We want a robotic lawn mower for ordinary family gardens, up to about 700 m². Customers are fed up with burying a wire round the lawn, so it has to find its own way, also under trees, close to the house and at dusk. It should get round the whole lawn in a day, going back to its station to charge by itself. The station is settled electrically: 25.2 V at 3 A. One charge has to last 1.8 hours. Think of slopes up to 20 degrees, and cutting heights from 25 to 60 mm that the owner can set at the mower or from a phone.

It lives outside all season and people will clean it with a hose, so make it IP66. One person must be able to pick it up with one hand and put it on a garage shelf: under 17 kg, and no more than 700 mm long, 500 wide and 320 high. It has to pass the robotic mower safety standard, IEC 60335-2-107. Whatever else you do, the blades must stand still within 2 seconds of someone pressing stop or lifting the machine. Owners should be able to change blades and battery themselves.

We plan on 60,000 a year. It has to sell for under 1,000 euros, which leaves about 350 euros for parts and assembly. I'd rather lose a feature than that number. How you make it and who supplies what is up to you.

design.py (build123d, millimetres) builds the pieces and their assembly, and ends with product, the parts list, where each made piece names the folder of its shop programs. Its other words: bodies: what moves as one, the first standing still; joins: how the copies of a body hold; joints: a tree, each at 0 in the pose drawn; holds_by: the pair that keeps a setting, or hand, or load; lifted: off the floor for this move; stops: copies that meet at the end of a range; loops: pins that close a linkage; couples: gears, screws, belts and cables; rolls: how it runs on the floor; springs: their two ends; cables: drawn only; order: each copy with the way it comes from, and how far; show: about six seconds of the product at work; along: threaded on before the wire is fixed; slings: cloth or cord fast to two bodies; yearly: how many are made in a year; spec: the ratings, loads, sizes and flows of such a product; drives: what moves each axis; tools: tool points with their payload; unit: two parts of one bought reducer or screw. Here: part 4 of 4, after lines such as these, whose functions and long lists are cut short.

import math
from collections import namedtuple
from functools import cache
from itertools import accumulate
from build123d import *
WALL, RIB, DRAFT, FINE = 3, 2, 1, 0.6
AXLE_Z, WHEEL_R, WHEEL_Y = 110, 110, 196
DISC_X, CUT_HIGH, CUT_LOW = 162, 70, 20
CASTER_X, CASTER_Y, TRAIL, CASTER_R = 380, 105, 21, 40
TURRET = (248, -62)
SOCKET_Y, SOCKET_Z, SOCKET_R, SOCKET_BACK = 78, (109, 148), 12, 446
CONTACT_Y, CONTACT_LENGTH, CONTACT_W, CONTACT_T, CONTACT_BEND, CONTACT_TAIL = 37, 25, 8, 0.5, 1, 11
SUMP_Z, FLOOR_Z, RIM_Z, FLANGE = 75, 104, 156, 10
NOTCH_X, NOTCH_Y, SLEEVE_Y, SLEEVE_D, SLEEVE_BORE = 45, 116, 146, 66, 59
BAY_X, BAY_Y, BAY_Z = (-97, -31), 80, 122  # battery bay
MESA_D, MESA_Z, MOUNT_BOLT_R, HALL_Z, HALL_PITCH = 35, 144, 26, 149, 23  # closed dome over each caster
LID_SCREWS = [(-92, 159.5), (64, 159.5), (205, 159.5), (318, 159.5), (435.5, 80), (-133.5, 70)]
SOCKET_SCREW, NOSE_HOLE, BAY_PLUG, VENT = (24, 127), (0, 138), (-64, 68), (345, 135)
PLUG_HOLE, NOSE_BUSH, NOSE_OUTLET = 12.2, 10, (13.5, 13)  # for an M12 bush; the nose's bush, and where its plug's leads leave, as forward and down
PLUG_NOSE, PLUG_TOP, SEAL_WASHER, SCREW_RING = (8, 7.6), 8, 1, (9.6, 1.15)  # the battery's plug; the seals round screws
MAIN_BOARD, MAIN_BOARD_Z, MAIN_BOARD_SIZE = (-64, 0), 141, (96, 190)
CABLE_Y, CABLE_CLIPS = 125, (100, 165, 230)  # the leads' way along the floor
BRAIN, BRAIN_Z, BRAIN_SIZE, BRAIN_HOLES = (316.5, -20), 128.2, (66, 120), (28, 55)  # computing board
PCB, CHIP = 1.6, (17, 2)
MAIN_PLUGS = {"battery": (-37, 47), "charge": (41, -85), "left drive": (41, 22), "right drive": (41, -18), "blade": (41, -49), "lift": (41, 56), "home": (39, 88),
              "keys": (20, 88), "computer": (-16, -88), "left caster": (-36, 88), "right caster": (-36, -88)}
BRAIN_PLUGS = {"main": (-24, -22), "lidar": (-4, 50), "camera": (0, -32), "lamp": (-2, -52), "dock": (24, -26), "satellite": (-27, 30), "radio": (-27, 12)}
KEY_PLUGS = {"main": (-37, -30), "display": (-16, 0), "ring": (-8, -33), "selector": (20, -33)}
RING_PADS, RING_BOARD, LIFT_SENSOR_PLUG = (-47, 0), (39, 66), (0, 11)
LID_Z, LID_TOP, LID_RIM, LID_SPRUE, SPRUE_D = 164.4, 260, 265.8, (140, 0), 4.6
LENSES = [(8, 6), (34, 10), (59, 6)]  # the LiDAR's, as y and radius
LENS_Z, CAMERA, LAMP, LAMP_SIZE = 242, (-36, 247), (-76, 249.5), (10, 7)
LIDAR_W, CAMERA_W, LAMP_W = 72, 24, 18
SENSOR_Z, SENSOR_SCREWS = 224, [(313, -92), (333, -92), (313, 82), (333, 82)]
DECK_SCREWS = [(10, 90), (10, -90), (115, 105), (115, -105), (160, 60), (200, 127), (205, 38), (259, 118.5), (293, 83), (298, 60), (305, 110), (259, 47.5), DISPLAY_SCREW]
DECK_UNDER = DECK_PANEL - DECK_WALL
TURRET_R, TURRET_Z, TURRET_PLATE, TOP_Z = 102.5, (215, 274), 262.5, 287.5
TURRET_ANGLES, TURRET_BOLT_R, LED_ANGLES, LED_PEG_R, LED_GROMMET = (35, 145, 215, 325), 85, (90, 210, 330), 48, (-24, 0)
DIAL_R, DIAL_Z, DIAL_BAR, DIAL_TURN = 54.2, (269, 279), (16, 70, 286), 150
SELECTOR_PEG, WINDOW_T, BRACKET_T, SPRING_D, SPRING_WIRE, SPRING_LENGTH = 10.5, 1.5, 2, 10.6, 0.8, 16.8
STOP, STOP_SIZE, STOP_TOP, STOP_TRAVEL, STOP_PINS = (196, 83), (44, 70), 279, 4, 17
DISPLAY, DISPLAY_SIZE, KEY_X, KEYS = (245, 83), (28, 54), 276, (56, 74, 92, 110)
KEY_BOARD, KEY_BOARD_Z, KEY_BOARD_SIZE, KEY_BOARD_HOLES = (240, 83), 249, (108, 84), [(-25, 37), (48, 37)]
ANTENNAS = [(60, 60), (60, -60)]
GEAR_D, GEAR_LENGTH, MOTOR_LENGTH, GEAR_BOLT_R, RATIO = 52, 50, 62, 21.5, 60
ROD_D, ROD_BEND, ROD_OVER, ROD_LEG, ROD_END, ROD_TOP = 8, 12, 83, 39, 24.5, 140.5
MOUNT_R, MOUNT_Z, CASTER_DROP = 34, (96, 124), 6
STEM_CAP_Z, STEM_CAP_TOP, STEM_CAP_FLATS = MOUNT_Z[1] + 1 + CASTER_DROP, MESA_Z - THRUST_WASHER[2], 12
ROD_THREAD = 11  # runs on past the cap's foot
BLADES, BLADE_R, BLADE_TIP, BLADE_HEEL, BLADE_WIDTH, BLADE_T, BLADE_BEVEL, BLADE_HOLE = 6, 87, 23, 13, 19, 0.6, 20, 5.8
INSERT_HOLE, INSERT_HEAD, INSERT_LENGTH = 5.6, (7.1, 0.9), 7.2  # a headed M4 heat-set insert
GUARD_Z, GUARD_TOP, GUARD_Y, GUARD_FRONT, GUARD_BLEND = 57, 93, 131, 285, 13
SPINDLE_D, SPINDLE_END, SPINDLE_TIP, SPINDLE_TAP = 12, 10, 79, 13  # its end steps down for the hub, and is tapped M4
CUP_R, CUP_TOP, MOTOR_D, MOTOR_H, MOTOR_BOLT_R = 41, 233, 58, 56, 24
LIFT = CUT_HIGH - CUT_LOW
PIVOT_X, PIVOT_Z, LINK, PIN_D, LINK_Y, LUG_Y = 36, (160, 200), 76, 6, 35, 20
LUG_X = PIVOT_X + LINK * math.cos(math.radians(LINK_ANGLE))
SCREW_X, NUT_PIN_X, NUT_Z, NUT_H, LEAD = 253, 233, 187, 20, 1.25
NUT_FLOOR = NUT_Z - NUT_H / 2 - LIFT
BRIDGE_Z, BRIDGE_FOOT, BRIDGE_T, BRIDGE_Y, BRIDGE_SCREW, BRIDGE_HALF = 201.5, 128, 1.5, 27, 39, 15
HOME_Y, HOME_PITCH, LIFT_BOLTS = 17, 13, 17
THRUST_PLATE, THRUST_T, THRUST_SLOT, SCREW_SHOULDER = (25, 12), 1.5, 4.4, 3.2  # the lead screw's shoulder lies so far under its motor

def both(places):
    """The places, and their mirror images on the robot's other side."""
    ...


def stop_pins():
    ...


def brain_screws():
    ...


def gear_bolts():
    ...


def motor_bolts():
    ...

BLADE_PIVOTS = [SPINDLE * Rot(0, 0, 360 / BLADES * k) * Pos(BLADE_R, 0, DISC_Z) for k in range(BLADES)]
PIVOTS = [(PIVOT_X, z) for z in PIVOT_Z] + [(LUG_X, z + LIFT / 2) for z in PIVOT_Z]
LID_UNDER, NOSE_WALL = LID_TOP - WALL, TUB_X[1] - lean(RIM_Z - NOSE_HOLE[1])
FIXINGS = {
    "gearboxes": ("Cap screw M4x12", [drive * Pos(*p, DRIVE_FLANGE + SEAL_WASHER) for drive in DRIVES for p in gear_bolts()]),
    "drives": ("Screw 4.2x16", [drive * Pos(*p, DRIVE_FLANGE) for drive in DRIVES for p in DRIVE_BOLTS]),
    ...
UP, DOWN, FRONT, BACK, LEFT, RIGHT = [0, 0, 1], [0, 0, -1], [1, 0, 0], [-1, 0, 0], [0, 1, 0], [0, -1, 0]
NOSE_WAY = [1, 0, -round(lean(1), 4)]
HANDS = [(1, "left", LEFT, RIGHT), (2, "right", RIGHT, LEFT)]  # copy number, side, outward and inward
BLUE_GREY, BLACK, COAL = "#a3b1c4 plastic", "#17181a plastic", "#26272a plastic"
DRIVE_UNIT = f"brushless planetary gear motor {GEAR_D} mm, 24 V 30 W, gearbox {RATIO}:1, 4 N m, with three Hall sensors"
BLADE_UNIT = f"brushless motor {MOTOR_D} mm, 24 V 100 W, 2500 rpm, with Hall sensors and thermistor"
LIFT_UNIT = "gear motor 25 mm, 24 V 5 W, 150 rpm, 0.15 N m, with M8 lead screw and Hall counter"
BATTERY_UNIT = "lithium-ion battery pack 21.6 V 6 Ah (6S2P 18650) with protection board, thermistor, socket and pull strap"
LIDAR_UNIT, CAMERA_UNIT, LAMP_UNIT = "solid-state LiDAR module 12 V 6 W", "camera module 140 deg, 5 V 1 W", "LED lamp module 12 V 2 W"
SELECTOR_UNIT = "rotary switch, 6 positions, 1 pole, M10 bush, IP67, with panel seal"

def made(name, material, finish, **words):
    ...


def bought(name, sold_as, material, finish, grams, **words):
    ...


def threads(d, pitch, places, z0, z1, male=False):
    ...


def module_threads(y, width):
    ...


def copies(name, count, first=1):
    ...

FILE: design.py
def screws(job):
    """The copies that do a job."""
    jobs, (kind, places) = list(FIXINGS), FIXINGS[job]
    return copies(kind, len(places), 1 + sum(len(FIXINGS[earlier][1]) for earlier in jobs[:jobs.index(job)] if FIXINGS[earlier][0] == kind))


def put(what, way=None, travel=30, **words):
    return {"put": [what] if isinstance(what, str) else what, **({"from": way, "travel": travel} if way else {}), **words}


def group(name, *steps):
    return {"group": name, "steps": list(steps)}


def bearing(k):
    return [f"Bearing 6902 outer ring-{k}", f"Bearing 6902 inner ring-{k}"]


def drive_steps(k, side, out, inward):
    """The bearings are pressed onto the axle by their inner rings, and then slide into the housing; no force goes through the balls."""
    half = slice(4 * k - 4, 4 * k)
    return [group(f"{side} axle", put(f"Axle-{k}"), put(bearing(2 * k - 1), inward, 30), put(bearing(2 * k), out, 55)),
            group(f"{side} drive", put(f"Drive housing-{k}"), put(f"Axle seal-{k}", inward, 45),
                  put(f"@{side} axle", inward, 80), put([f"{name}-{k}" for name in ("Gear case", "Planet carrier", "Drive motor can", "Drive stator", "Drive rotor")], inward, 25),
                  put(copies("Bonded seal M4", 4, 4 * k - 3), out, 75), put(screws("gearboxes")[half], out, 75), put(f"O-ring-{k}", inward, 120)),
            put(f"@{side} drive", out, 160), put(screws("drives")[half], out, 75)]


def caster_steps(k, side):
    return [put(f"Thrust washer-{k}", DOWN, 100),
            group(f"{side} stem", put(f"Caster mount-{k}"), put(f"Stem bush-{2 * k - 1}", UP, 12), put(f"Stem bush-{2 * k}", DOWN, 12), put(f"Caster rod-{k}", DOWN, 50),
                  put(f"Stem cap-{k}", UP, 15), put(f"Magnet-{k}", UP, 10)),
            put(f"@{side} stem", DOWN, 100), put(screws("casters")[3 * k - 3:3 * k], DOWN, 90), put(f"Caster spacer-{k}", LEFT, 60),
            group(f"{side} caster wheel", put(f"Caster half-{2 * k - 1}"), put(f"Caster half-{2 * k}", RIGHT, 25), put(f"Caster tyre-{k}", in_place="poured"),
                  put(f"Wheel bush-{2 * k - 1}", LEFT, 12), put(f"Wheel bush-{2 * k}", RIGHT, 12)),
            put(f"@{side} caster wheel", path=[[0, 48, 0], [0, 0, -60]]), put(f"Axle cap-{k}", path=[[0, 10, 0], [0, 0, -30]])]


def wheel_steps(k, side, out):
    return [group(f"{side} wheel", put(f"Wheel hub-{k}"), put(f"Wheel body-{k}", out), put(f"Tread-{k}", in_place="poured")), put(f"@{side} wheel", out, 60),
            put(f"Wheel washer-{k}", out, 20), put(f"Wheel nut-{k}", out, 20), put(f"Wheel cover-{k}", out, 25)]


def hinge(name, on, at, axis, moves=None, **words):
    return {"name": name, "type": "hinge", "on": on, "moves": moves or name, "at": [round(v, 3) for v in at], "axis": axis, **words}


def socket(board, z, plugs, name):
    return [board[0] + plugs[name][0], board[1] + plugs[name][1], z]


def at_main(name):
    return socket(MAIN_BOARD, MAIN_BOARD_Z + PCB, MAIN_PLUGS, name)


def at_brain(name):
    return socket(BRAIN, BRAIN_Z + PCB, BRAIN_PLUGS, name)


def at_keys(name):
    return socket(KEY_BOARD, KEY_BOARD_Z, KEY_PLUGS, name)


def over(point, by, forward=0):
    return [point[0] + 2 * forward, point[1], point[2] + by]


def along_floor(y):
    """Back through the forks beside the cutter, and up over the drive."""
    z = FLOOR_Z + WALL + 4
    return [((300, y * 0.96, 132), (-1, 0, -0.7)), ((CABLE_CLIPS[-1] + 15, y, z), BACK), ((CABLE_CLIPS[0] - 8, y, z), BACK), ((58, y * 0.86, 150), (-0.6, -y / 400, 1))]


def in_nose(y, z=0):
    """Where a lead leaves the nose's socket, inside the tub."""
    return (NOSE_WALL - WALL - 6, y, NOSE_HOLE[1] + z), BACK


def at_nose_plug(x, y):
    return (NOSE_WALL + NOSE_OUTLET[0] + x, y, NOSE_HOLE[1] - NOSE_OUTLET[1]), DOWN


def cable(d, colour, *points):
    """Points are (place, direction) on the chassis, or (body, place, direction)."""
    return {"d": d, "finish": f"{colour} plastic", "through": [[p[0] if len(p) == 3 else "chassis", list(p[-2]), list(p[-1])] for p in points]}


product = {
    "name": "Robotic lawn mower with LiDAR",
    "yearly": 60000,
    "pieces": {
        **made("Tub", "PP-GF30", COAL), **made("Shell", "ASA", BLUE_GREY), **made("Skirt", "ASA", COAL), **made("Rear bumper", "ASA", BLUE_GREY),
        **made("Rear panel", "ASA", BLACK), **made("Front cover", "PP-GF30", COAL), **made("Battery hatch", "PP-GF30", COAL), **made("Charging socket", "ASA", BLACK),
        **made("Contact", "phosphor bronze", "nickel plated"), **made("Main seal", "foam", "black foam"), **made("Lens gasket", "foam", "black foam"),
        **made("Hatch gasket", "foam", "black foam"), **made("Battery pad", "foam", "black foam"), **made("Sink gasket", "rubber EPDM", "black rubber"), **made("Hood gasket", "foam", "black foam"),
        **made("Thermal pad", "silicone", "blue rubber"), **made("Heat sink", "aluminium A380", "#26272a paint", threads=threads(3, 0.5, brain_screws(), BRAIN_Z, BRAIN_Z - 6.2)),
        **made("Main board", "FR4", "green"), **made("Computing board", "FR4", "green"), **made("Key board", "FR4", "green"), **made("Ring board", "FR4", "white"),
        **made("Lift sensor board", "FR4", "green"),
        **made("Lid", "ASA", BLACK), **made("Handle", "ASA", BLACK), **made("Top deck", "ASA", "#3b4452 plastic"), **made("Display window", "PC", "clear"),
        **made("Keypad", "silicone", "#26272a rubber"), **made("Stop button", "ASA", "#d8232a plastic"), **made("Stop spring", "stainless steel 304", "stainless steel"),
        **made("Turret", "ASA", BLACK), **made("Turret ring", "ASA", "#c9ccd0 paint"), **made("Light ring", "PC", "#4f74f0 plastic"), **made("Dial", "ASA", "#3b4452 plastic"),
        **made("Sensor bracket", "aluminium 5052-H32", "aluminium"), **made("Sensor hood", "ASA", BLACK),
        **made("Drive housing", "zinc", "#17181a paint"), **made("Axle", "stainless steel 303", "stainless steel"),
        **made("Wheel hub", "free-cutting steel 11SMnPb30", "zinc steel"), **made("Wheel body", "PA6-GF30", BLACK), **made("Tread", "TPU", "#f96a1b rubber"), **made("Wheel cover", "ASA", BLACK),
        **made("Caster mount", "PA6-GF30", COAL), **made("Caster rod", "stainless steel 304", "stainless steel", threads=threads(8, 1.25, [(0, 0)], ROD_TOP, ROD_TOP - ROD_THREAD, True)),
        **made("Stem cap", "brass C360", "brass", threads=threads(8, 1.25, [(0, 0)], STEM_CAP_Z, STEM_CAP_TOP)),
        **made("Caster half", "PP-GF30", BLACK), **made("Caster tyre", "TPE", "#1c1c1e rubber"),
        **made("Pivot stand", "galvanised steel DX51D", "zinc steel"), **made("Motor bridge", "galvanised steel DX51D", "zinc steel"), **made("Link", "PA6-GF30", COAL),
        **made("Thrust plate", "phosphor bronze", "bronze"), **made("Pivot pin", "cold-heading steel C10C", "zinc steel"), **made("Lift nut", "PA6", "white plastic", threads=threads(8, LEAD, [(0, 0)], -NUT_H / 2, NUT_H / 2)),
        **made("Carrier", "PA6-GF30", COAL), **made("Bellows", "rubber EPDM", "black rubber"), **made("Clamp ring", "PP-GF30", COAL), **made("Guard", "PP-GF30", COAL),
        **made("Disc hub", "aluminium 6061-T6", "aluminium"), **made("Disc", "PA6-GF30", "#333437 plastic"), **made("Blade", "stainless steel 420", "stainless steel"),
        **made("Blade screw", "stainless steel 304", "blackened steel"),
        **bought("Gear case", DRIVE_UNIT, "steel", "zinc steel", 290, threads=threads(4, 0.7, gear_bolts(), 0, -8.5)), **bought("Planet carrier", DRIVE_UNIT, "steel", "steel", 230),
        **bought("Drive motor can", DRIVE_UNIT, "steel", "blackened steel", 130), **bought("Drive stator", DRIVE_UNIT, "copper", "copper", 270), **bought("Drive rotor", DRIVE_UNIT, "steel", "steel", 125),
        **bought("Blade motor case", BLADE_UNIT, "aluminium", "aluminium", 115, threads=threads(4, 0.7, motor_bolts(), 0, 8)), **bought("Blade stator", BLADE_UNIT, "copper", "copper", 250),
        **bought("Spindle bearing", BLADE_UNIT, "steel", "steel", 21),
        **bought("Blade rotor", BLADE_UNIT, "steel", "steel", 175, threads=threads(4, 0.7, [(0, 0)], SPINDLE_TIP - GUARD_TOP - WALL, SPINDLE_TIP + SPINDLE_TAP - GUARD_TOP - WALL)),
        **bought("Lift motor", LIFT_UNIT, "steel", "zinc steel", 95, threads=threads(3, 0.5, [(LIFT_BOLTS / 2, 0), (-LIFT_BOLTS / 2, 0)], 0, 6)),
        **bought("Lead screw", LIFT_UNIT, "stainless steel", "stainless steel", 30, threads=threads(8, LEAD, [(0, 0)], -SCREW_SHOULDER, NUT_FLOOR + 0.1 - BRIDGE_Z - BRIDGE_T, True)),
        **bought("Home switch", "Hall switch 5 V, open-collector output, flange type", "plastic", BLACK, 3, threads=threads(3, 0.5, [(HOME_PITCH / 2, 0), (-HOME_PITCH / 2, 0)], 0, -5.5)),
        **bought("Battery case", BATTERY_UNIT, "PC", "#2b3f66 plastic", 70), **bought("Battery lid", BATTERY_UNIT, "PC", "#2b3f66 plastic", 25),
        **bought("Battery cells", BATTERY_UNIT, "steel", "#5fae7a plastic", 680), **bought("Battery strap", BATTERY_UNIT, "PET", BLACK, 1.5),
        **bought("Battery plug", "blind-mate panel plug, 3 poles, 15 A, M12 bush, IP67, with lead", "pa6", BLACK, 6, threads=threads(12, 1, [(0, 0)], -0.5, -WALL - 2.5, True)),
        **bought("Nose socket", "panel socket, 6 poles (two of 5 A), M12 bush, IP67, rear mount, with leads", "brass", "nickel plated", 12, threads=threads(12, 1, [(0, 0)], 0.5 - WALL, NOSE_BUSH, True)),
        **bought("Nose plug", "angled cable plug, 6 poles (two of 5 A), M12 coupling, IP67, with moulded-on leads", "pa6", BLACK, 4, threads=threads(12, 1, [(0, 0)], 3, NOSE_BUSH)),
        **bought("Plug nut", "thin panel nut M12x1, hexagon 14, 2 thick, brass", "brass", "nickel plated", 1.1, threads=threads(12, 1, [(0, 0)], 0, 2)),
        **bought("LiDAR", LIDAR_UNIT, "aluminium", "#17181a paint", 190, threads=module_threads(LENSES[1][0], LIDAR_W)),
        **bought("Receiver lens", LIDAR_UNIT, "glass", "#1f3fae plastic", 1), **bought("Emitter lens", LIDAR_UNIT, "glass", "#1f3fae plastic", 0.3),
        **bought("Camera", CAMERA_UNIT, "aluminium", "#17181a paint", 25, threads=module_threads(CAMERA[0], CAMERA_W)), **bought("Camera lens", CAMERA_UNIT, "glass", "#30343c plastic", 0.2),
        **bought("Lamp", LAMP_UNIT, "aluminium", "#17181a paint", 15, threads=module_threads(LAMP[0], LAMP_W)), **bought("Lamp lens", LAMP_UNIT, "PC", "#b9bcc2 plastic", 1),
        **bought("Dock sensor", "infrared docking receiver module 5 V, potted", "plastic", "#30343c plastic", 6),
        **bought("Display", "LCD module 2.2 inch, 3.3 V, with backlight", "glass", "#10151c plastic", 14),
        **bought("Processor", "vision processor with stacked memory, BGA 17 x 17, 5 W", "plastic", BLACK, 1.5),
        **bought("Satellite antenna", "active GNSS patch antenna 35 x 35, self-adhesive", "ceramic", "#c8b99a plastic", 28),
        **bought("Radio antenna", "Wi-Fi and Bluetooth film antenna, self-adhesive", "plastic", BLACK, 1),
        **bought("Selector body", SELECTOR_UNIT, "pa6", BLACK, 8.8, threads=threads(10, 0.75, [(0, 0)], 0.5, 8, True)), **bought("Selector shaft", SELECTOR_UNIT, "pa6", "white plastic", 0.8),
        **bought("Selector nut", "thin panel nut M10x0.75, hexagon 12, 2 thick, brass", "brass", "nickel plated", 0.9, threads=threads(10, 0.75, [(0, 0)], 0, 2)),
        **bought("Axle seal", "rotary shaft seal 15 x 24 x 7, type AS, nbr", "rubber", "black rubber", 4.2),
        **bought("Spindle seal", "rotary shaft seal 12 x 22 x 7, type AS, nbr", "rubber", "black rubber", 4.1),
        **bought("Thrust washer", "plain thrust washer 8 x 15 x 1.5, plastic", "filled pa6 with solid lubricant", "dark grey plastic", 0.27),
        **bought("Motor sleeve", "compression limiter M4, 4.3 x 6 x 5, stainless", "stainless steel", "stainless steel", 0.55),
        **bought("Hub washer", "large washer ISO7093 M4, 12 x 1, stainless", "stainless steel", "stainless steel", 0.8),
        **bought("Insert", "headed heat-set insert M4 for a 5.6 hole, head 7.1 x 0.9, 7.2 long, brass", "brass", "brass", 0.9, threads=threads(4, 0.7, [(0, 0)], 0, -INSERT_LENGTH)),
        **bought("Potting", "clear two-part polyurethane potting resin, Shore A 60", "polyurethane rubber", "clear", 22),
        **{name: {"bought": "flanged plain bush 8 x 10 x 7.5, flange 15, plastic", "material": "filled pa6 with solid lubricant", "finish": "dark grey plastic", "grams": 0.45} for name in ("Stem bush", "Wheel bush")},
        **bought("Foot bush", "flanged plain bush 6 x 8 x 8, flange 12, plastic", "filled pa6 with solid lubricant", "dark grey plastic", 0.35),
        **bought("Caster spacer", "round spacer M8 x 6.8, bore 8.2, outside 13, nylon", "pa6", BLACK, 0.6),
        **bought("Axle cap", "push-on axle cap 8 mm, domed, steel", "spring steel", "blackened steel", 1.5),
        **bought("Grommet", "membrane grommet for a 12 mm hole, 3 mm panel, leads of 3 to 5, IP67, EPDM", "rubber", "black rubber", 0.7),
        **bought("Vent", "snap-in vent plug 4 mm with ePTFE membrane", "plastic", BLACK, 0.3, flexible=True),  # only its four legs bend
        **bought("Bonded seal M3", "bonded seal M3, 3.6 x 7.5 x 1, stainless with nitrile lip", "stainless steel", "stainless steel", 0.2),
        **bought("Bonded seal M4", "bonded seal M4, 4.5 x 7 x 1, stainless with nitrile lip", "stainless steel", "stainless steel", 0.15),
        **bought("Lift pin", "grooved pin 5 x 12, ISO 8745, steel", "steel", "zinc steel", 1.8),  # three grooves at one end bite into the nut
        # The four ball bearings are sealed (2RS), and the axle is ground to k5 under them
        **{name: {"bought": sold_as} for name, sold_as in {
            "Bearing 6902 outer ring": "BEARING 6902", "Bearing 6902 inner ring": "BEARING 6902", "Washer M4": "ISO7089 M4",
            "O-ring": "ORING 60x2", "Motor O-ring": "ORING 6x1.5", "Wheel washer": "ISO7089 M8", "Wheel nut": "ISO7040 M8", "E-clip": "DIN6799 5", "Set screw": "ISO4026 M4x12",
            "Magnet": "MAGNET 6x3", "Stop magnet": "MAGNET 4x2"}.items()},  # each magnet's south pole looks at its Hall switch
        # All machine screws, the set screw, the blade screws and the caster rods' threads carry a locking patch
        **{kind: {"bought": kind.replace("Button screw", "ISO7380").replace("Cap screw", "ISO4762").replace("Screw", "TAPPING"), "material": "stainless steel 304", "finish": "blackened steel"}
           for kind, _ in FIXINGS.values()}},
    "bodies": {
        "chassis": ["Tub-1"],
        **{f"{side} wheel": [*[f"{name}-{k}" for name in ("Axle", "Planet carrier", "Wheel hub", "Wheel body", "Tread", "Wheel cover", "Wheel washer", "Wheel nut")],
                             *copies("Bearing 6902 inner ring", 2, 2 * k - 1)]
           for k, side, *_ in HANDS},
        **{f"{side} rotor": [f"Drive rotor-{k}"] for k, side, *_ in HANDS},
        **{f"{side} caster": [f"{name}-{k}" for name in ("Caster rod", "Stem cap", "Magnet", "Caster spacer", "Axle cap")] for k, side, *_ in HANDS},
        **{f"{side} caster wheel": [f"Caster tyre-{k}", *copies("Caster half", 2, 2 * k - 1), *copies("Wheel bush", 2, 2 * k - 1)] for k, side, *_ in HANDS},
        "lead screw": ["Lead screw-1"], "lift nut": ["Lift nut-1", "Lift pin-1", "Magnet-3"], "lower link": ["Link-1"], "upper link": ["Link-2"],
        "carrier": ["Carrier-1", "Guard-1", "Spindle seal-1", "Blade motor case-1", "Blade stator-1", *copies("Spindle bearing", 2), *copies("Motor O-ring", 4),
                    *copies("Pivot pin", 2, 3), *copies("E-clip", 2, 3), *copies("Motor sleeve", 4), *copies("Washer M4", 4), *screws("guard")],
        "disc": ["Blade rotor-1", "Disc hub-1", "Set screw-1", "Hub washer-1", "Disc-1", *copies("Insert", BLADES), *copies("Blade screw", BLADES), *screws("hub"), *screws("disc")],
        **{f"blade {k + 1}": [f"Blade-{k + 1}"] for k in range(BLADES)},
        "dial": ["Dial-1", "Selector shaft-1"], "stop button": ["Stop button-1", *copies("Stop magnet", 2)]},
    "joins": [
        *[[f"{a}-{k}", f"{b}-{k}", how] for k in (1, 2) for a, b, how in (
            ("Axle seal", "Drive housing", "press"), ("Wheel body", "Wheel hub", "overmould"), ("Tread", "Wheel body", "overmould"), ("Wheel cover", "Wheel body", "snap"),
            ("Magnet", "Caster rod", "glue"), ("Axle cap", "Caster rod", "press"))],
        *[[washer, "Tub-1", "press"] for washer in copies("Thrust washer", 2)], *[[sleeve, "Guard-1", "press"] for sleeve in copies("Motor sleeve", 4)],
        *[[f"{a}-{k}", f"{b}-{(k + 1) // 2}", how] for k in range(1, 5) for a, b, how in (
            ("Bearing 6902 inner ring", "Axle", "press"), ("Stem bush", "Caster mount", "press"), ("Caster half", "Caster tyre", "overmould"))],
        *[[f"Wheel bush-{k}", f"Caster half-{k}", "press"] for k in range(1, 5)], ["Caster half-1", "Caster half-2", "weld"], ["Caster half-3", "Caster half-4", "weld"],
        *[[insert, "Disc-1", "press"] for insert in copies("Insert", BLADES)],  # knurled, and melted in
        *[[magnet, "Stop button-1", "glue"] for magnet in copies("Stop magnet", 2)],
        *[[f"E-clip-{k}", f"Pivot pin-{k}", "snap"] for k in range(1, 5)], *[[vent, "Tub-1", "snap"] for vent in copies("Vent", 2)],
        ["Spindle seal-1", "Carrier-1", "press"], ["Foot bush-1", "Tub-1", "press"], ["Lift pin-1", "Lift nut-1", "press"], ["Magnet-3", "Lift nut-1", "glue"], ["Lamp lens-1", "Lamp-1", "glue"],
        ["Potting-1", "Turret-1", "glue"], ["Potting-1", "Ring board-1", "glue"],
        ["Dial-1", "Selector shaft-1", "press"], ["Display window-1", "Top deck-1", "glue"], ["Dock sensor-1", "Charging socket-1", "glue"], ["Battery pad-1", "Battery lid-1", "glue"],
        ["Battery strap-1", "Battery case-1", "glue"], ["Hood gasket-1", "Lid-1", "glue"], ["Sink gasket-1", "Heat sink-1", "glue"], ["Grommet-1", "Lid-1", "snap"],
        ["Satellite antenna-1", "Lid-1", "glue"], ["Radio antenna-1", "Lid-1", "glue"], ["Processor-1", "Computing board-1", "solder"]],
    "joints": [
        *[joint for k, side, out, _ in HANDS for y in [out[1]] for joint in (
            hinge(f"{side} wheel", "chassis", (0, y * WHEEL_Y, AXLE_Z), LEFT),
            hinge(f"{side} rotor", "chassis", (0, y * (SLEEVE_Y - GEAR_LENGTH), AXLE_Z), LEFT),
            {"name": f"{side} caster", "type": "turn-slide", "on": "chassis", "moves": f"{side} caster", "at": [CASTER_X, y * CASTER_Y, MOUNT_Z[1]], "axis": UP,
             "range": {"slide": [-CASTER_DROP, 0]}, "lifted": True, "holds_by": "load"},
            hinge(f"{side} caster wheel", f"{side} caster", (CASTER_X - TRAIL, y * CASTER_Y, CASTER_R), LEFT))],
        {"name": "cutting height", "type": "slide", "on": "chassis", "moves": "lift nut", "at": [SCREW_X, 0, NUT_Z], "axis": UP, "range": [-LIFT, 0]},
        hinge("lead screw", "chassis", (SCREW_X, 0, BRIDGE_Z), UP),
        hinge("lower link", "chassis", (PIVOT_X, 0, PIVOT_Z[0]), LEFT), hinge("upper link", "chassis", (PIVOT_X, 0, PIVOT_Z[1]), LEFT),
        hinge("carrier", "lower link", (LUG_X, 0, PIVOTS[2][1]), LEFT),
        hinge("disc", "carrier", (DISC_X, 0, GUARD_TOP), UP),
        *[hinge(f"blade {k + 1}", "disc", tuple(pivot.position), UP, holds_by="load") for k, pivot in enumerate(BLADE_PIVOTS)],
        hinge("dial", "chassis", (*TURRET, LID_TOP), DOWN, range=[0, DIAL_TURN], holds_by=["Selector shaft-1", "Selector body-1"]),
        {"name": "stop button", "type": "slide", "on": "chassis", "moves": "stop button", "at": [*STOP, DECK_UNDER], "axis": DOWN, "range": [0, STOP_TRAVEL]}],
    "loops": [{"between": ["upper link", "carrier"], "at": [LUG_X, 0, PIVOTS[3][1]], "axis": LEFT},
              {"between": ["carrier", "lift nut"], "type": "slot", "at": [NUT_PIN_X, 0, NUT_Z], "axis": LEFT, "along": FRONT}],
    "couples": [*[{"follows": f"{side} rotor", "drive": f"{side} wheel", "ratio": RATIO, "between": [f"Drive rotor-{k}", f"Planet carrier-{k}"], "unit": True} for k, side, *_ in HANDS],
                {"follows": "lead screw", "drive": "cutting height", "ratio": -360 / LEAD, "between": ["Lead screw-1", "Lift nut-1"]}],
    "stops": [{"joint": "cutting height", "at": -LIFT, "between": ["Lift nut-1", "Foot bush-1"]}, {"joint": "cutting height", "at": 0, "between": ["Lift nut-1", screws("lift motor")[0]]},
              {"joint": "stop button", "at": 0, "between": ["Stop button-1", "Top deck-1"]}, {"joint": "stop button", "at": STOP_TRAVEL, "between": ["Stop button-1", "Lid-1"]},
              *[{"joint": f"{side} caster.slide", "at": at, "between": [f"Stem cap-{k}", other]} for k, side, *_ in HANDS for at, other in ((0, f"Thrust washer-{k}"), (-CASTER_DROP, f"Stem bush-{2 * k - 1}"))]],
    "springs": [{"copy": f"Stop spring-{k + 1}", "from": ["chassis", [*pin, LID_TOP]], "to": ["stop button", [*pin, LID_TOP + SPRING_LENGTH]]} for k, pin in enumerate(stop_pins())],
    "slings": [["Bellows-1", "chassis", "carrier"]],
    "rolls": {"along": FRONT, "wheels": [wheel for k, side, *_ in HANDS for wheel in ([f"{side} wheel", f"Tread-{k}"], [f"{side} caster wheel", f"Caster tyre-{k}"])]},
    "drives": [*[{"joint": f"{side} wheel", "by": [f"Drive stator-{k}", f"Drive rotor-{k}"], "rated": 4, "peak": 8, "speed": 258} for k, side, *_ in HANDS],
               {"joint": "disc", "by": ["Blade stator-1", "Blade rotor-1"], "rated": 0.3, "peak": 0.4, "speed": 15000},
               {"joint": "cutting height", "by": ["Lift motor-1", "Lead screw-1"], "rated": 100, "peak": 200, "speed": 3}],
    "tools": [{"on": "Disc-1", "at": [DISC_X, 0, CUT_HIGH], "payload_kg": 0}],
    # Rails: the pack gives 21.6 V (25.2 V full), 3 A on average and 12 A at most, through a 15 A fuse on the main board; the dock charges it at 25.2 V, 3 A, through the two contacts,
    # the nose's plug, a 5 A fuse and a switch. Step-down converters make 12 V 2 A (computing board, LiDAR, lamp, gate drivers) and 5 V 1 A (Hall sensors, key board, and the light ring
    # behind a resettable fuse); regulators make 3.3 V for the controllers. The pack is pushed onto its plug in the bay's roof.
    # On and off: the first key, or the dock, starts the 5 V converter; the controller then holds it on, and switches the 12 V one. Let go, both are off and the pack gives under 0.1 mA.
    # The 5 V converter is fed from pack or dock, whichever is higher, so a flat pack is charged too.
    # Motors: all four hang on one switched rail. Each wheel motor (3 A peak) and the blade motor (6 A peak) has a three-phase bridge on the main board, and one cable for its phases and
    # Hall sensors (the blade motor's also for its thermistor); shorting the phases brakes it. The lift motor (0.3 A) has an H-bridge, with its Hall counter in the same cable.
    # The home switch and the two lift sensors have an input each; a lift sensor's line is high only while its caster is on the ground, so a broken lead reads as lifted.
    # Stop: the button's two magnets work two Hall switches on the key board. Either one, a broken key cable, or both casters dropping clears a flip-flop, which opens the motors' rail
    # within 20 ms without the controller, and keeps it open until the last key is pressed. The controller then brakes all motors (the disc in 1 s); it also opens the rail
    # and brakes when one caster stays down or its inertial sensor finds the robot tilted, as it is when it is carried by the handle.
    # LiDAR, camera, lamp, dock sensor and antennas are plugged into the computing board; display, keys, light ring and selector into the key board.
    # The leads between lid and tub lie in loops, so that the lid lifts by 110 mm before they are unplugged.
    "cables": [
        cable(5, "red", ((*BAY_PLUG, BAY_Z + WALL + PLUG_TOP), UP), ((*BAY_PLUG, 158), UP), (over(at_main("battery"), 16), DOWN), (at_main("battery"), DOWN)),
        *[cable(5, "black", ((10, y * (SLEEVE_Y - GEAR_LENGTH - MOTOR_LENGTH), AXLE_Z), inward), ((10, y * 14, 132), UP), ((10, y * 14, 160), UP),
                (over(at_main(f"{side} drive"), 18), DOWN), (at_main(f"{side} drive"), DOWN)) for _, side, out, inward in HANDS for y in [out[1]]],
        cable(5, "black", ("carrier", (DISC_X + 12, 0, GUARD_TOP + WALL + MOTOR_H), UP), ("carrier", (DISC_X + 12, 0, 212), UP), ("carrier", (DISC_X - 20, -22, CUP_TOP + 9), (-1, -1, 0)),
              ((60, -56, 215), BACK), ((5, -56, 205), BACK), (over(at_main("blade"), 30), DOWN), (at_main("blade"), DOWN)),
        cable(3.5, "black", ((SCREW_X, 12.2, 240), LEFT), ((SCREW_X - 14, 36, 222), (-1, 1, -1)), ((195, 58, 205), BACK), ((5, 56, 200), BACK), (over(at_main("lift"), 28), DOWN), (at_main("lift"), DOWN)),
        cable(2.5, "grey", ((SCREW_X - 10, HOME_Y, BRIDGE_Z - 3), BACK), ((220, 40, 192), (-0.5, 1, -0.2)), ((170, 84, 185), BACK), ((0, 84, 185), BACK), (over(at_main("home"), 20), DOWN), (at_main("home"), DOWN)),
        *[cable(2.2, colour, at_nose_plug(0, y * 1.4), ((437, y * 22, 114), (0, y, 0)), ((SOCKET_BACK - 6, y * (CONTACT_Y + CONTACT_LENGTH), SOCKET_SCREW[1]), (0.3, y, 0.4)))
          for y, colour in ((1, "red"), (-1, "black"))],
        cable(2.6, "grey", at_nose_plug(-1.8, 0), ((432, 7, 113), LEFT), ((432, 14, 122), UP), ((SOCKET_BACK + 2, 7, SOCKET_SCREW[1]), FRONT)),
        *[cable(2.2, colour, in_nose(y * 1.7, -1.3), ((360, -62 + y * 1.5, 158), (-1, -1, 0)),
                *along_floor(-CABLE_Y + y * 1.3 - 1.5), ((10, -90 + y, 178), BACK), (over(at_main("charge"), 18, y), DOWN), (over(at_main("charge"), 0, y), DOWN)) for y, colour in ((1, "red"), (-1, "black"))],
        cable(2.6, "grey", in_nose(0, 2), ((365, -38, 168), (-1, -0.6, 0)), (over(at_brain("dock"), 16), DOWN), (at_brain("dock"), DOWN)),
        *[cable(3.2, "grey", ((CASTER_X, y * (CASTER_Y - LIFT_SENSOR_PLUG[1]), HALL_Z + PCB), UP), ((CASTER_X - 22, y * 102, 174), BACK), *along_floor(y * (CABLE_Y - 3.2)), ((0, y * 102, 188), BACK),
                (over(at_main(f"{side} caster"), 20), DOWN), (at_main(f"{side} caster"), DOWN)) for _, side, out, _ in HANDS for y in [out[1]]],
        cable(4.5, "black", (at_brain("main"), UP), (over(at_brain("main"), 16), UP), ((262, -72, 168), (-1, -0.6, 0)), ((150, -88, 170), BACK), ((-15, -94, 198), BACK),
              (over(at_main("computer"), 26), DOWN), (at_main("computer"), DOWN)),
        cable(4, "black", (at_keys("main"), DOWN), ((228, 75, 212), (1, 1, -0.3)), ((215, 100, 208), BACK), ((90, 100, 208), BACK), ((-12, 92, 204), BACK), (over(at_main("keys"), 26), DOWN), (at_main("keys"), DOWN)),
        cable(0.3, "orange", ((DISPLAY[0] - 9, DISPLAY[1], LID_TOP + 1.2), DOWN), ((DISPLAY[0] - 9, DISPLAY[1], 226), DOWN), (over(at_keys("display"), -23), UP), (at_keys("display"), UP)),
        cable(3.2, "grey", ((TURRET[0] + RING_PADS[0], TURRET[1], TURRET_PLATE + PCB), (0.6, 0, 1)), ((TURRET[0] + LED_GROMMET[0] - 11, TURRET[1], LID_TOP + 11.5), FRONT),
              ((TURRET[0] + LED_GROMMET[0], TURRET[1], LID_TOP), DOWN), ((TURRET[0] + LED_GROMMET[0], TURRET[1], 246), DOWN), ((224, -10, 218), LEFT), (over(at_keys("ring"), -12), UP), (at_keys("ring"), UP)),
        cable(3, "grey", ((*TURRET, LID_UNDER - 14.5), DOWN), ((264, -42, 218), (1, 1, 0)), ((278, 5, 216), LEFT), (over(at_keys("selector"), -12), UP), (at_keys("selector"), UP)),
        *[cable(d, "black", ((x, y, SENSOR_Z + 15), BACK), ((314, y, SENSOR_Z + 15), BACK), ((297, y, SENSOR_Z - 4), DOWN), ((335, y, 197), FRONT), ((382, y, 186), DOWN), ((345, y, 175), BACK),
                (over(at_brain(name), 18), DOWN), (at_brain(name), DOWN))
          for name, d, x, y in (("lidar", 4, 320, 28), ("camera", 3, 348, CAMERA[0]), ("lamp", 2.4, 350, LAMP[0]))],
        *[cable(1.2, "black", ((x, y, LID_UNDER - high), DOWN), ((100, 1.9 * y, 225), FRONT), ((200, 2 * y, 190), FRONT), ((285, 1.6 * y, 175), (1, -y / 60, 0)),
                (over(at_brain(name), 22), DOWN), (at_brain(name), DOWN)) for name, (x, y), high in zip(("satellite", "radio"), ANTENNAS, (7, 1))]],
    "order": [
        put("Tub-1"), put(["Battery plug-1", *copies("Vent", 2), "Foot bush-1"], UP, 120), put("Plug nut-1", DOWN, 60),
        put("Nose socket-1", path=[[-20 * v for v in NOSE_WAY], [0, 0, 60]]), put("Plug nut-2", NOSE_WAY),
        *[step for hand in HANDS for step in drive_steps(*hand)],
        group("sink", put("Heat sink-1"), put("Sink gasket-1", DOWN, 20)), put("@sink", UP, 120), put(screws("heat sink"), UP, 110), put("Thermal pad-1", UP, 100),
        group("computer", put("Computing board-1"), put("Processor-1", DOWN, 10)), put("@computer", UP, 100), put(screws("computing board"), UP, 100),
        put(["Main board-1", *copies("Lift sensor board", 2), "Pivot stand-1"], UP, 100), put([*screws("main board"), *screws("lift sensors"), *screws("stand")], UP, 110),
        group("cutter", put("Carrier-1"), put(["Spindle seal-1", *copies("Motor O-ring", 4)], UP, 150), put(["Blade motor case-1", "Blade stator-1", "Blade rotor-1", *copies("Spindle bearing", 2)], UP, 165)),
        put("@cutter", UP, 140), put("Link-1", UP, 90), put("Link-2", UP, 50),
        put(copies("Pivot pin", 4), path=[[0, -74.5, 0], [0, 0, 100]]), put(["E-clip-1", "E-clip-3"], path=[[0, 0, 12], [0, 10, 0], [0, 0, 80]]), put(["E-clip-2", "E-clip-4"], UP, 40),
        group("lift", put("Motor bridge-1"), put(["Lift motor-1", "Lead screw-1"], UP, 90), put("Thrust plate-1", path=[[0, 12, 0], [0, 0, -90]]),
              put(screws("lift motor"), DOWN, 90), put("Home switch-1", DOWN, 80), put(screws("home switch"), UP, 60),
              group("nut", put("Lift nut-1"), put("Magnet-3", UP, 15)), put("@nut", DOWN, 80)),
        put("@lift", UP, 120), put(screws("bridge"), UP, 130), put("Lift pin-1", path=[[0, -50, 0], [0, 0, 70]]),
        put("Bellows-1", DOWN, 60), put("Clamp ring-1", DOWN, 60), put(screws("clamp ring"), DOWN, 70),
        group("guard", put("Guard-1"), put(copies("Motor sleeve", 4), UP, 15)), put("@guard", DOWN, 40), put(copies("Washer M4", 4), DOWN, 50), put(screws("guard"), DOWN, 50),
        put("Disc hub-1", DOWN, 40), put("Hub washer-1", DOWN, 30), put(screws("hub"), DOWN, 40), put("Set screw-1", path=[[-20, 0, 0], [0, 0, -40]]),

        group("lid", put("Lid-1"), put(["Selector body-1", "Selector shaft-1"], DOWN, 125), put("Selector nut-1", UP, 25),
              group("turret", put("Turret-1"), put("Ring board-1", UP), put("Potting-1", in_place="poured")), put("@turret", UP, 70), put("Grommet-1", UP), put("Dial-1", UP), put("Light ring-1", UP), put("Turret ring-1", UP),
              put(copies("Bonded seal M4", 4, 9), DOWN, 120), put(screws("turret"), DOWN, 120),
              group("sensors", put("Sensor bracket-1"), put(["LiDAR-1", "Receiver lens-1", *copies("Emitter lens", 2)], UP), put(["Camera-1", "Camera lens-1"], UP), put(["Lamp-1", "Lamp lens-1"], UP),
                    put(screws("sensors"), DOWN, 15), put("Lens gasket-1", FRONT, 20)),
              put("@sensors", FRONT, 140), put(screws("bracket"), DOWN, 80), put("Hood gasket-1", FRONT, 100), put("Sensor hood-1", FRONT, 100),
              put(copies("Bonded seal M4", 2, 13), FRONT, 80), put(screws("hood"), FRONT, 80), put(screws("hood tabs"), UP),
              put("Handle-1", UP, 60), put(screws("handle"), UP, 70), put("Keypad-1", UP, 40), put("Display-1", UP), put(copies("Stop spring", 2), UP),
              group("button", put("Stop button-1"), put(copies("Stop magnet", 2), DOWN, 10)), put("@button", UP),
              group("deck", put("Top deck-1"), put("Display window-1", UP, 15)), put("@deck", UP, 35), put(copies("Bonded seal M3", len(DECK_SCREWS)), DOWN, 120), put(screws("deck"), DOWN, 120),
              put(["Key board-1", "Satellite antenna-1", "Radio antenna-1"], DOWN, 110), put(screws("key board"), DOWN, 110)),
        put("Main seal-1", UP, 100), put("@lid", UP, 110), put(copies("Washer M4", len(both(LID_SCREWS)), 5), DOWN, 120), put(screws("lid"), DOWN, 120),
        group("battery", put(["Battery case-1", "Battery lid-1", "Battery cells-1", "Battery strap-1"]), put("Battery pad-1", UP, 10)), put("@battery", DOWN, 70),
        put("Hatch gasket-1", DOWN, 25), put("Battery hatch-1", DOWN, 25), put(screws("hatch"), DOWN),
        put("Shell-1", UP, 170), put(screws("shell"), DOWN, 170), put("Skirt-1", DOWN, 110), put(screws("skirt"), DOWN, 120),
        group("bumper", put("Rear bumper-1"), put("Rear panel-1", BACK), put(screws("panel"), FRONT)), put("@bumper", BACK, 50), put(screws("bumper"), DOWN, 100),
        put("Nose plug-1", NOSE_WAY, 60),  # its leads are the contacts' and the dock sensor's, so the charging socket waits beside it
        group("socket", put("Charging socket-1"), put("Dock sensor-1", BACK), put(copies("Contact", 2), FRONT, 45), put(screws("contacts"), FRONT, 40)), put("@socket", FRONT, 45), put(screws("socket"), FRONT, 45),
        put("Front cover-1", DOWN, 55), put(screws("front cover"), DOWN, 60),
        *[step for k, side, *_ in HANDS for step in caster_steps(k, side)],
        group("disc", put("Disc-1"), put(copies("Insert", BLADES), DOWN, 12), put(copies("Blade", BLADES), DOWN, 10), put(copies("Blade screw", BLADES), DOWN, 12)),
        put("@disc", DOWN, 50), put(screws("disc"), DOWN, 50),
        *[step for k, side, out, _ in HANDS for step in wheel_steps(k, side, out)]],
    "show": [{"move": {"dial": 90, "cutting height": -30}, "seconds": 1.2}, {"light": True, "seconds": 0.3},
             {"move": {"roll": 500, "disc": -2880}, "seconds": 2.5, "steady": True},
             {"move": {"cutting height": 0, "dial": 0, "left caster.turn": 90, "right caster.turn": 90, "disc": -3600}, "seconds": 1.4}, {"move": {"stop button": STOP_TRAVEL}, "seconds": 0.3},
             {"move": {"stop button": 0}, "seconds": 0.3}],
    "spec": {"size": [635, 445, 287.5], "grams": 14700, "volts": 21.6, "watts": 60, "ip": 66, "run_hours": 1.8,
             "loads": [{"on": "Handle-1", "newtons": 150, "way": UP, "at": [-100, 0, 262]}, {"joint": "left wheel", "newton_metres": 8}]}}
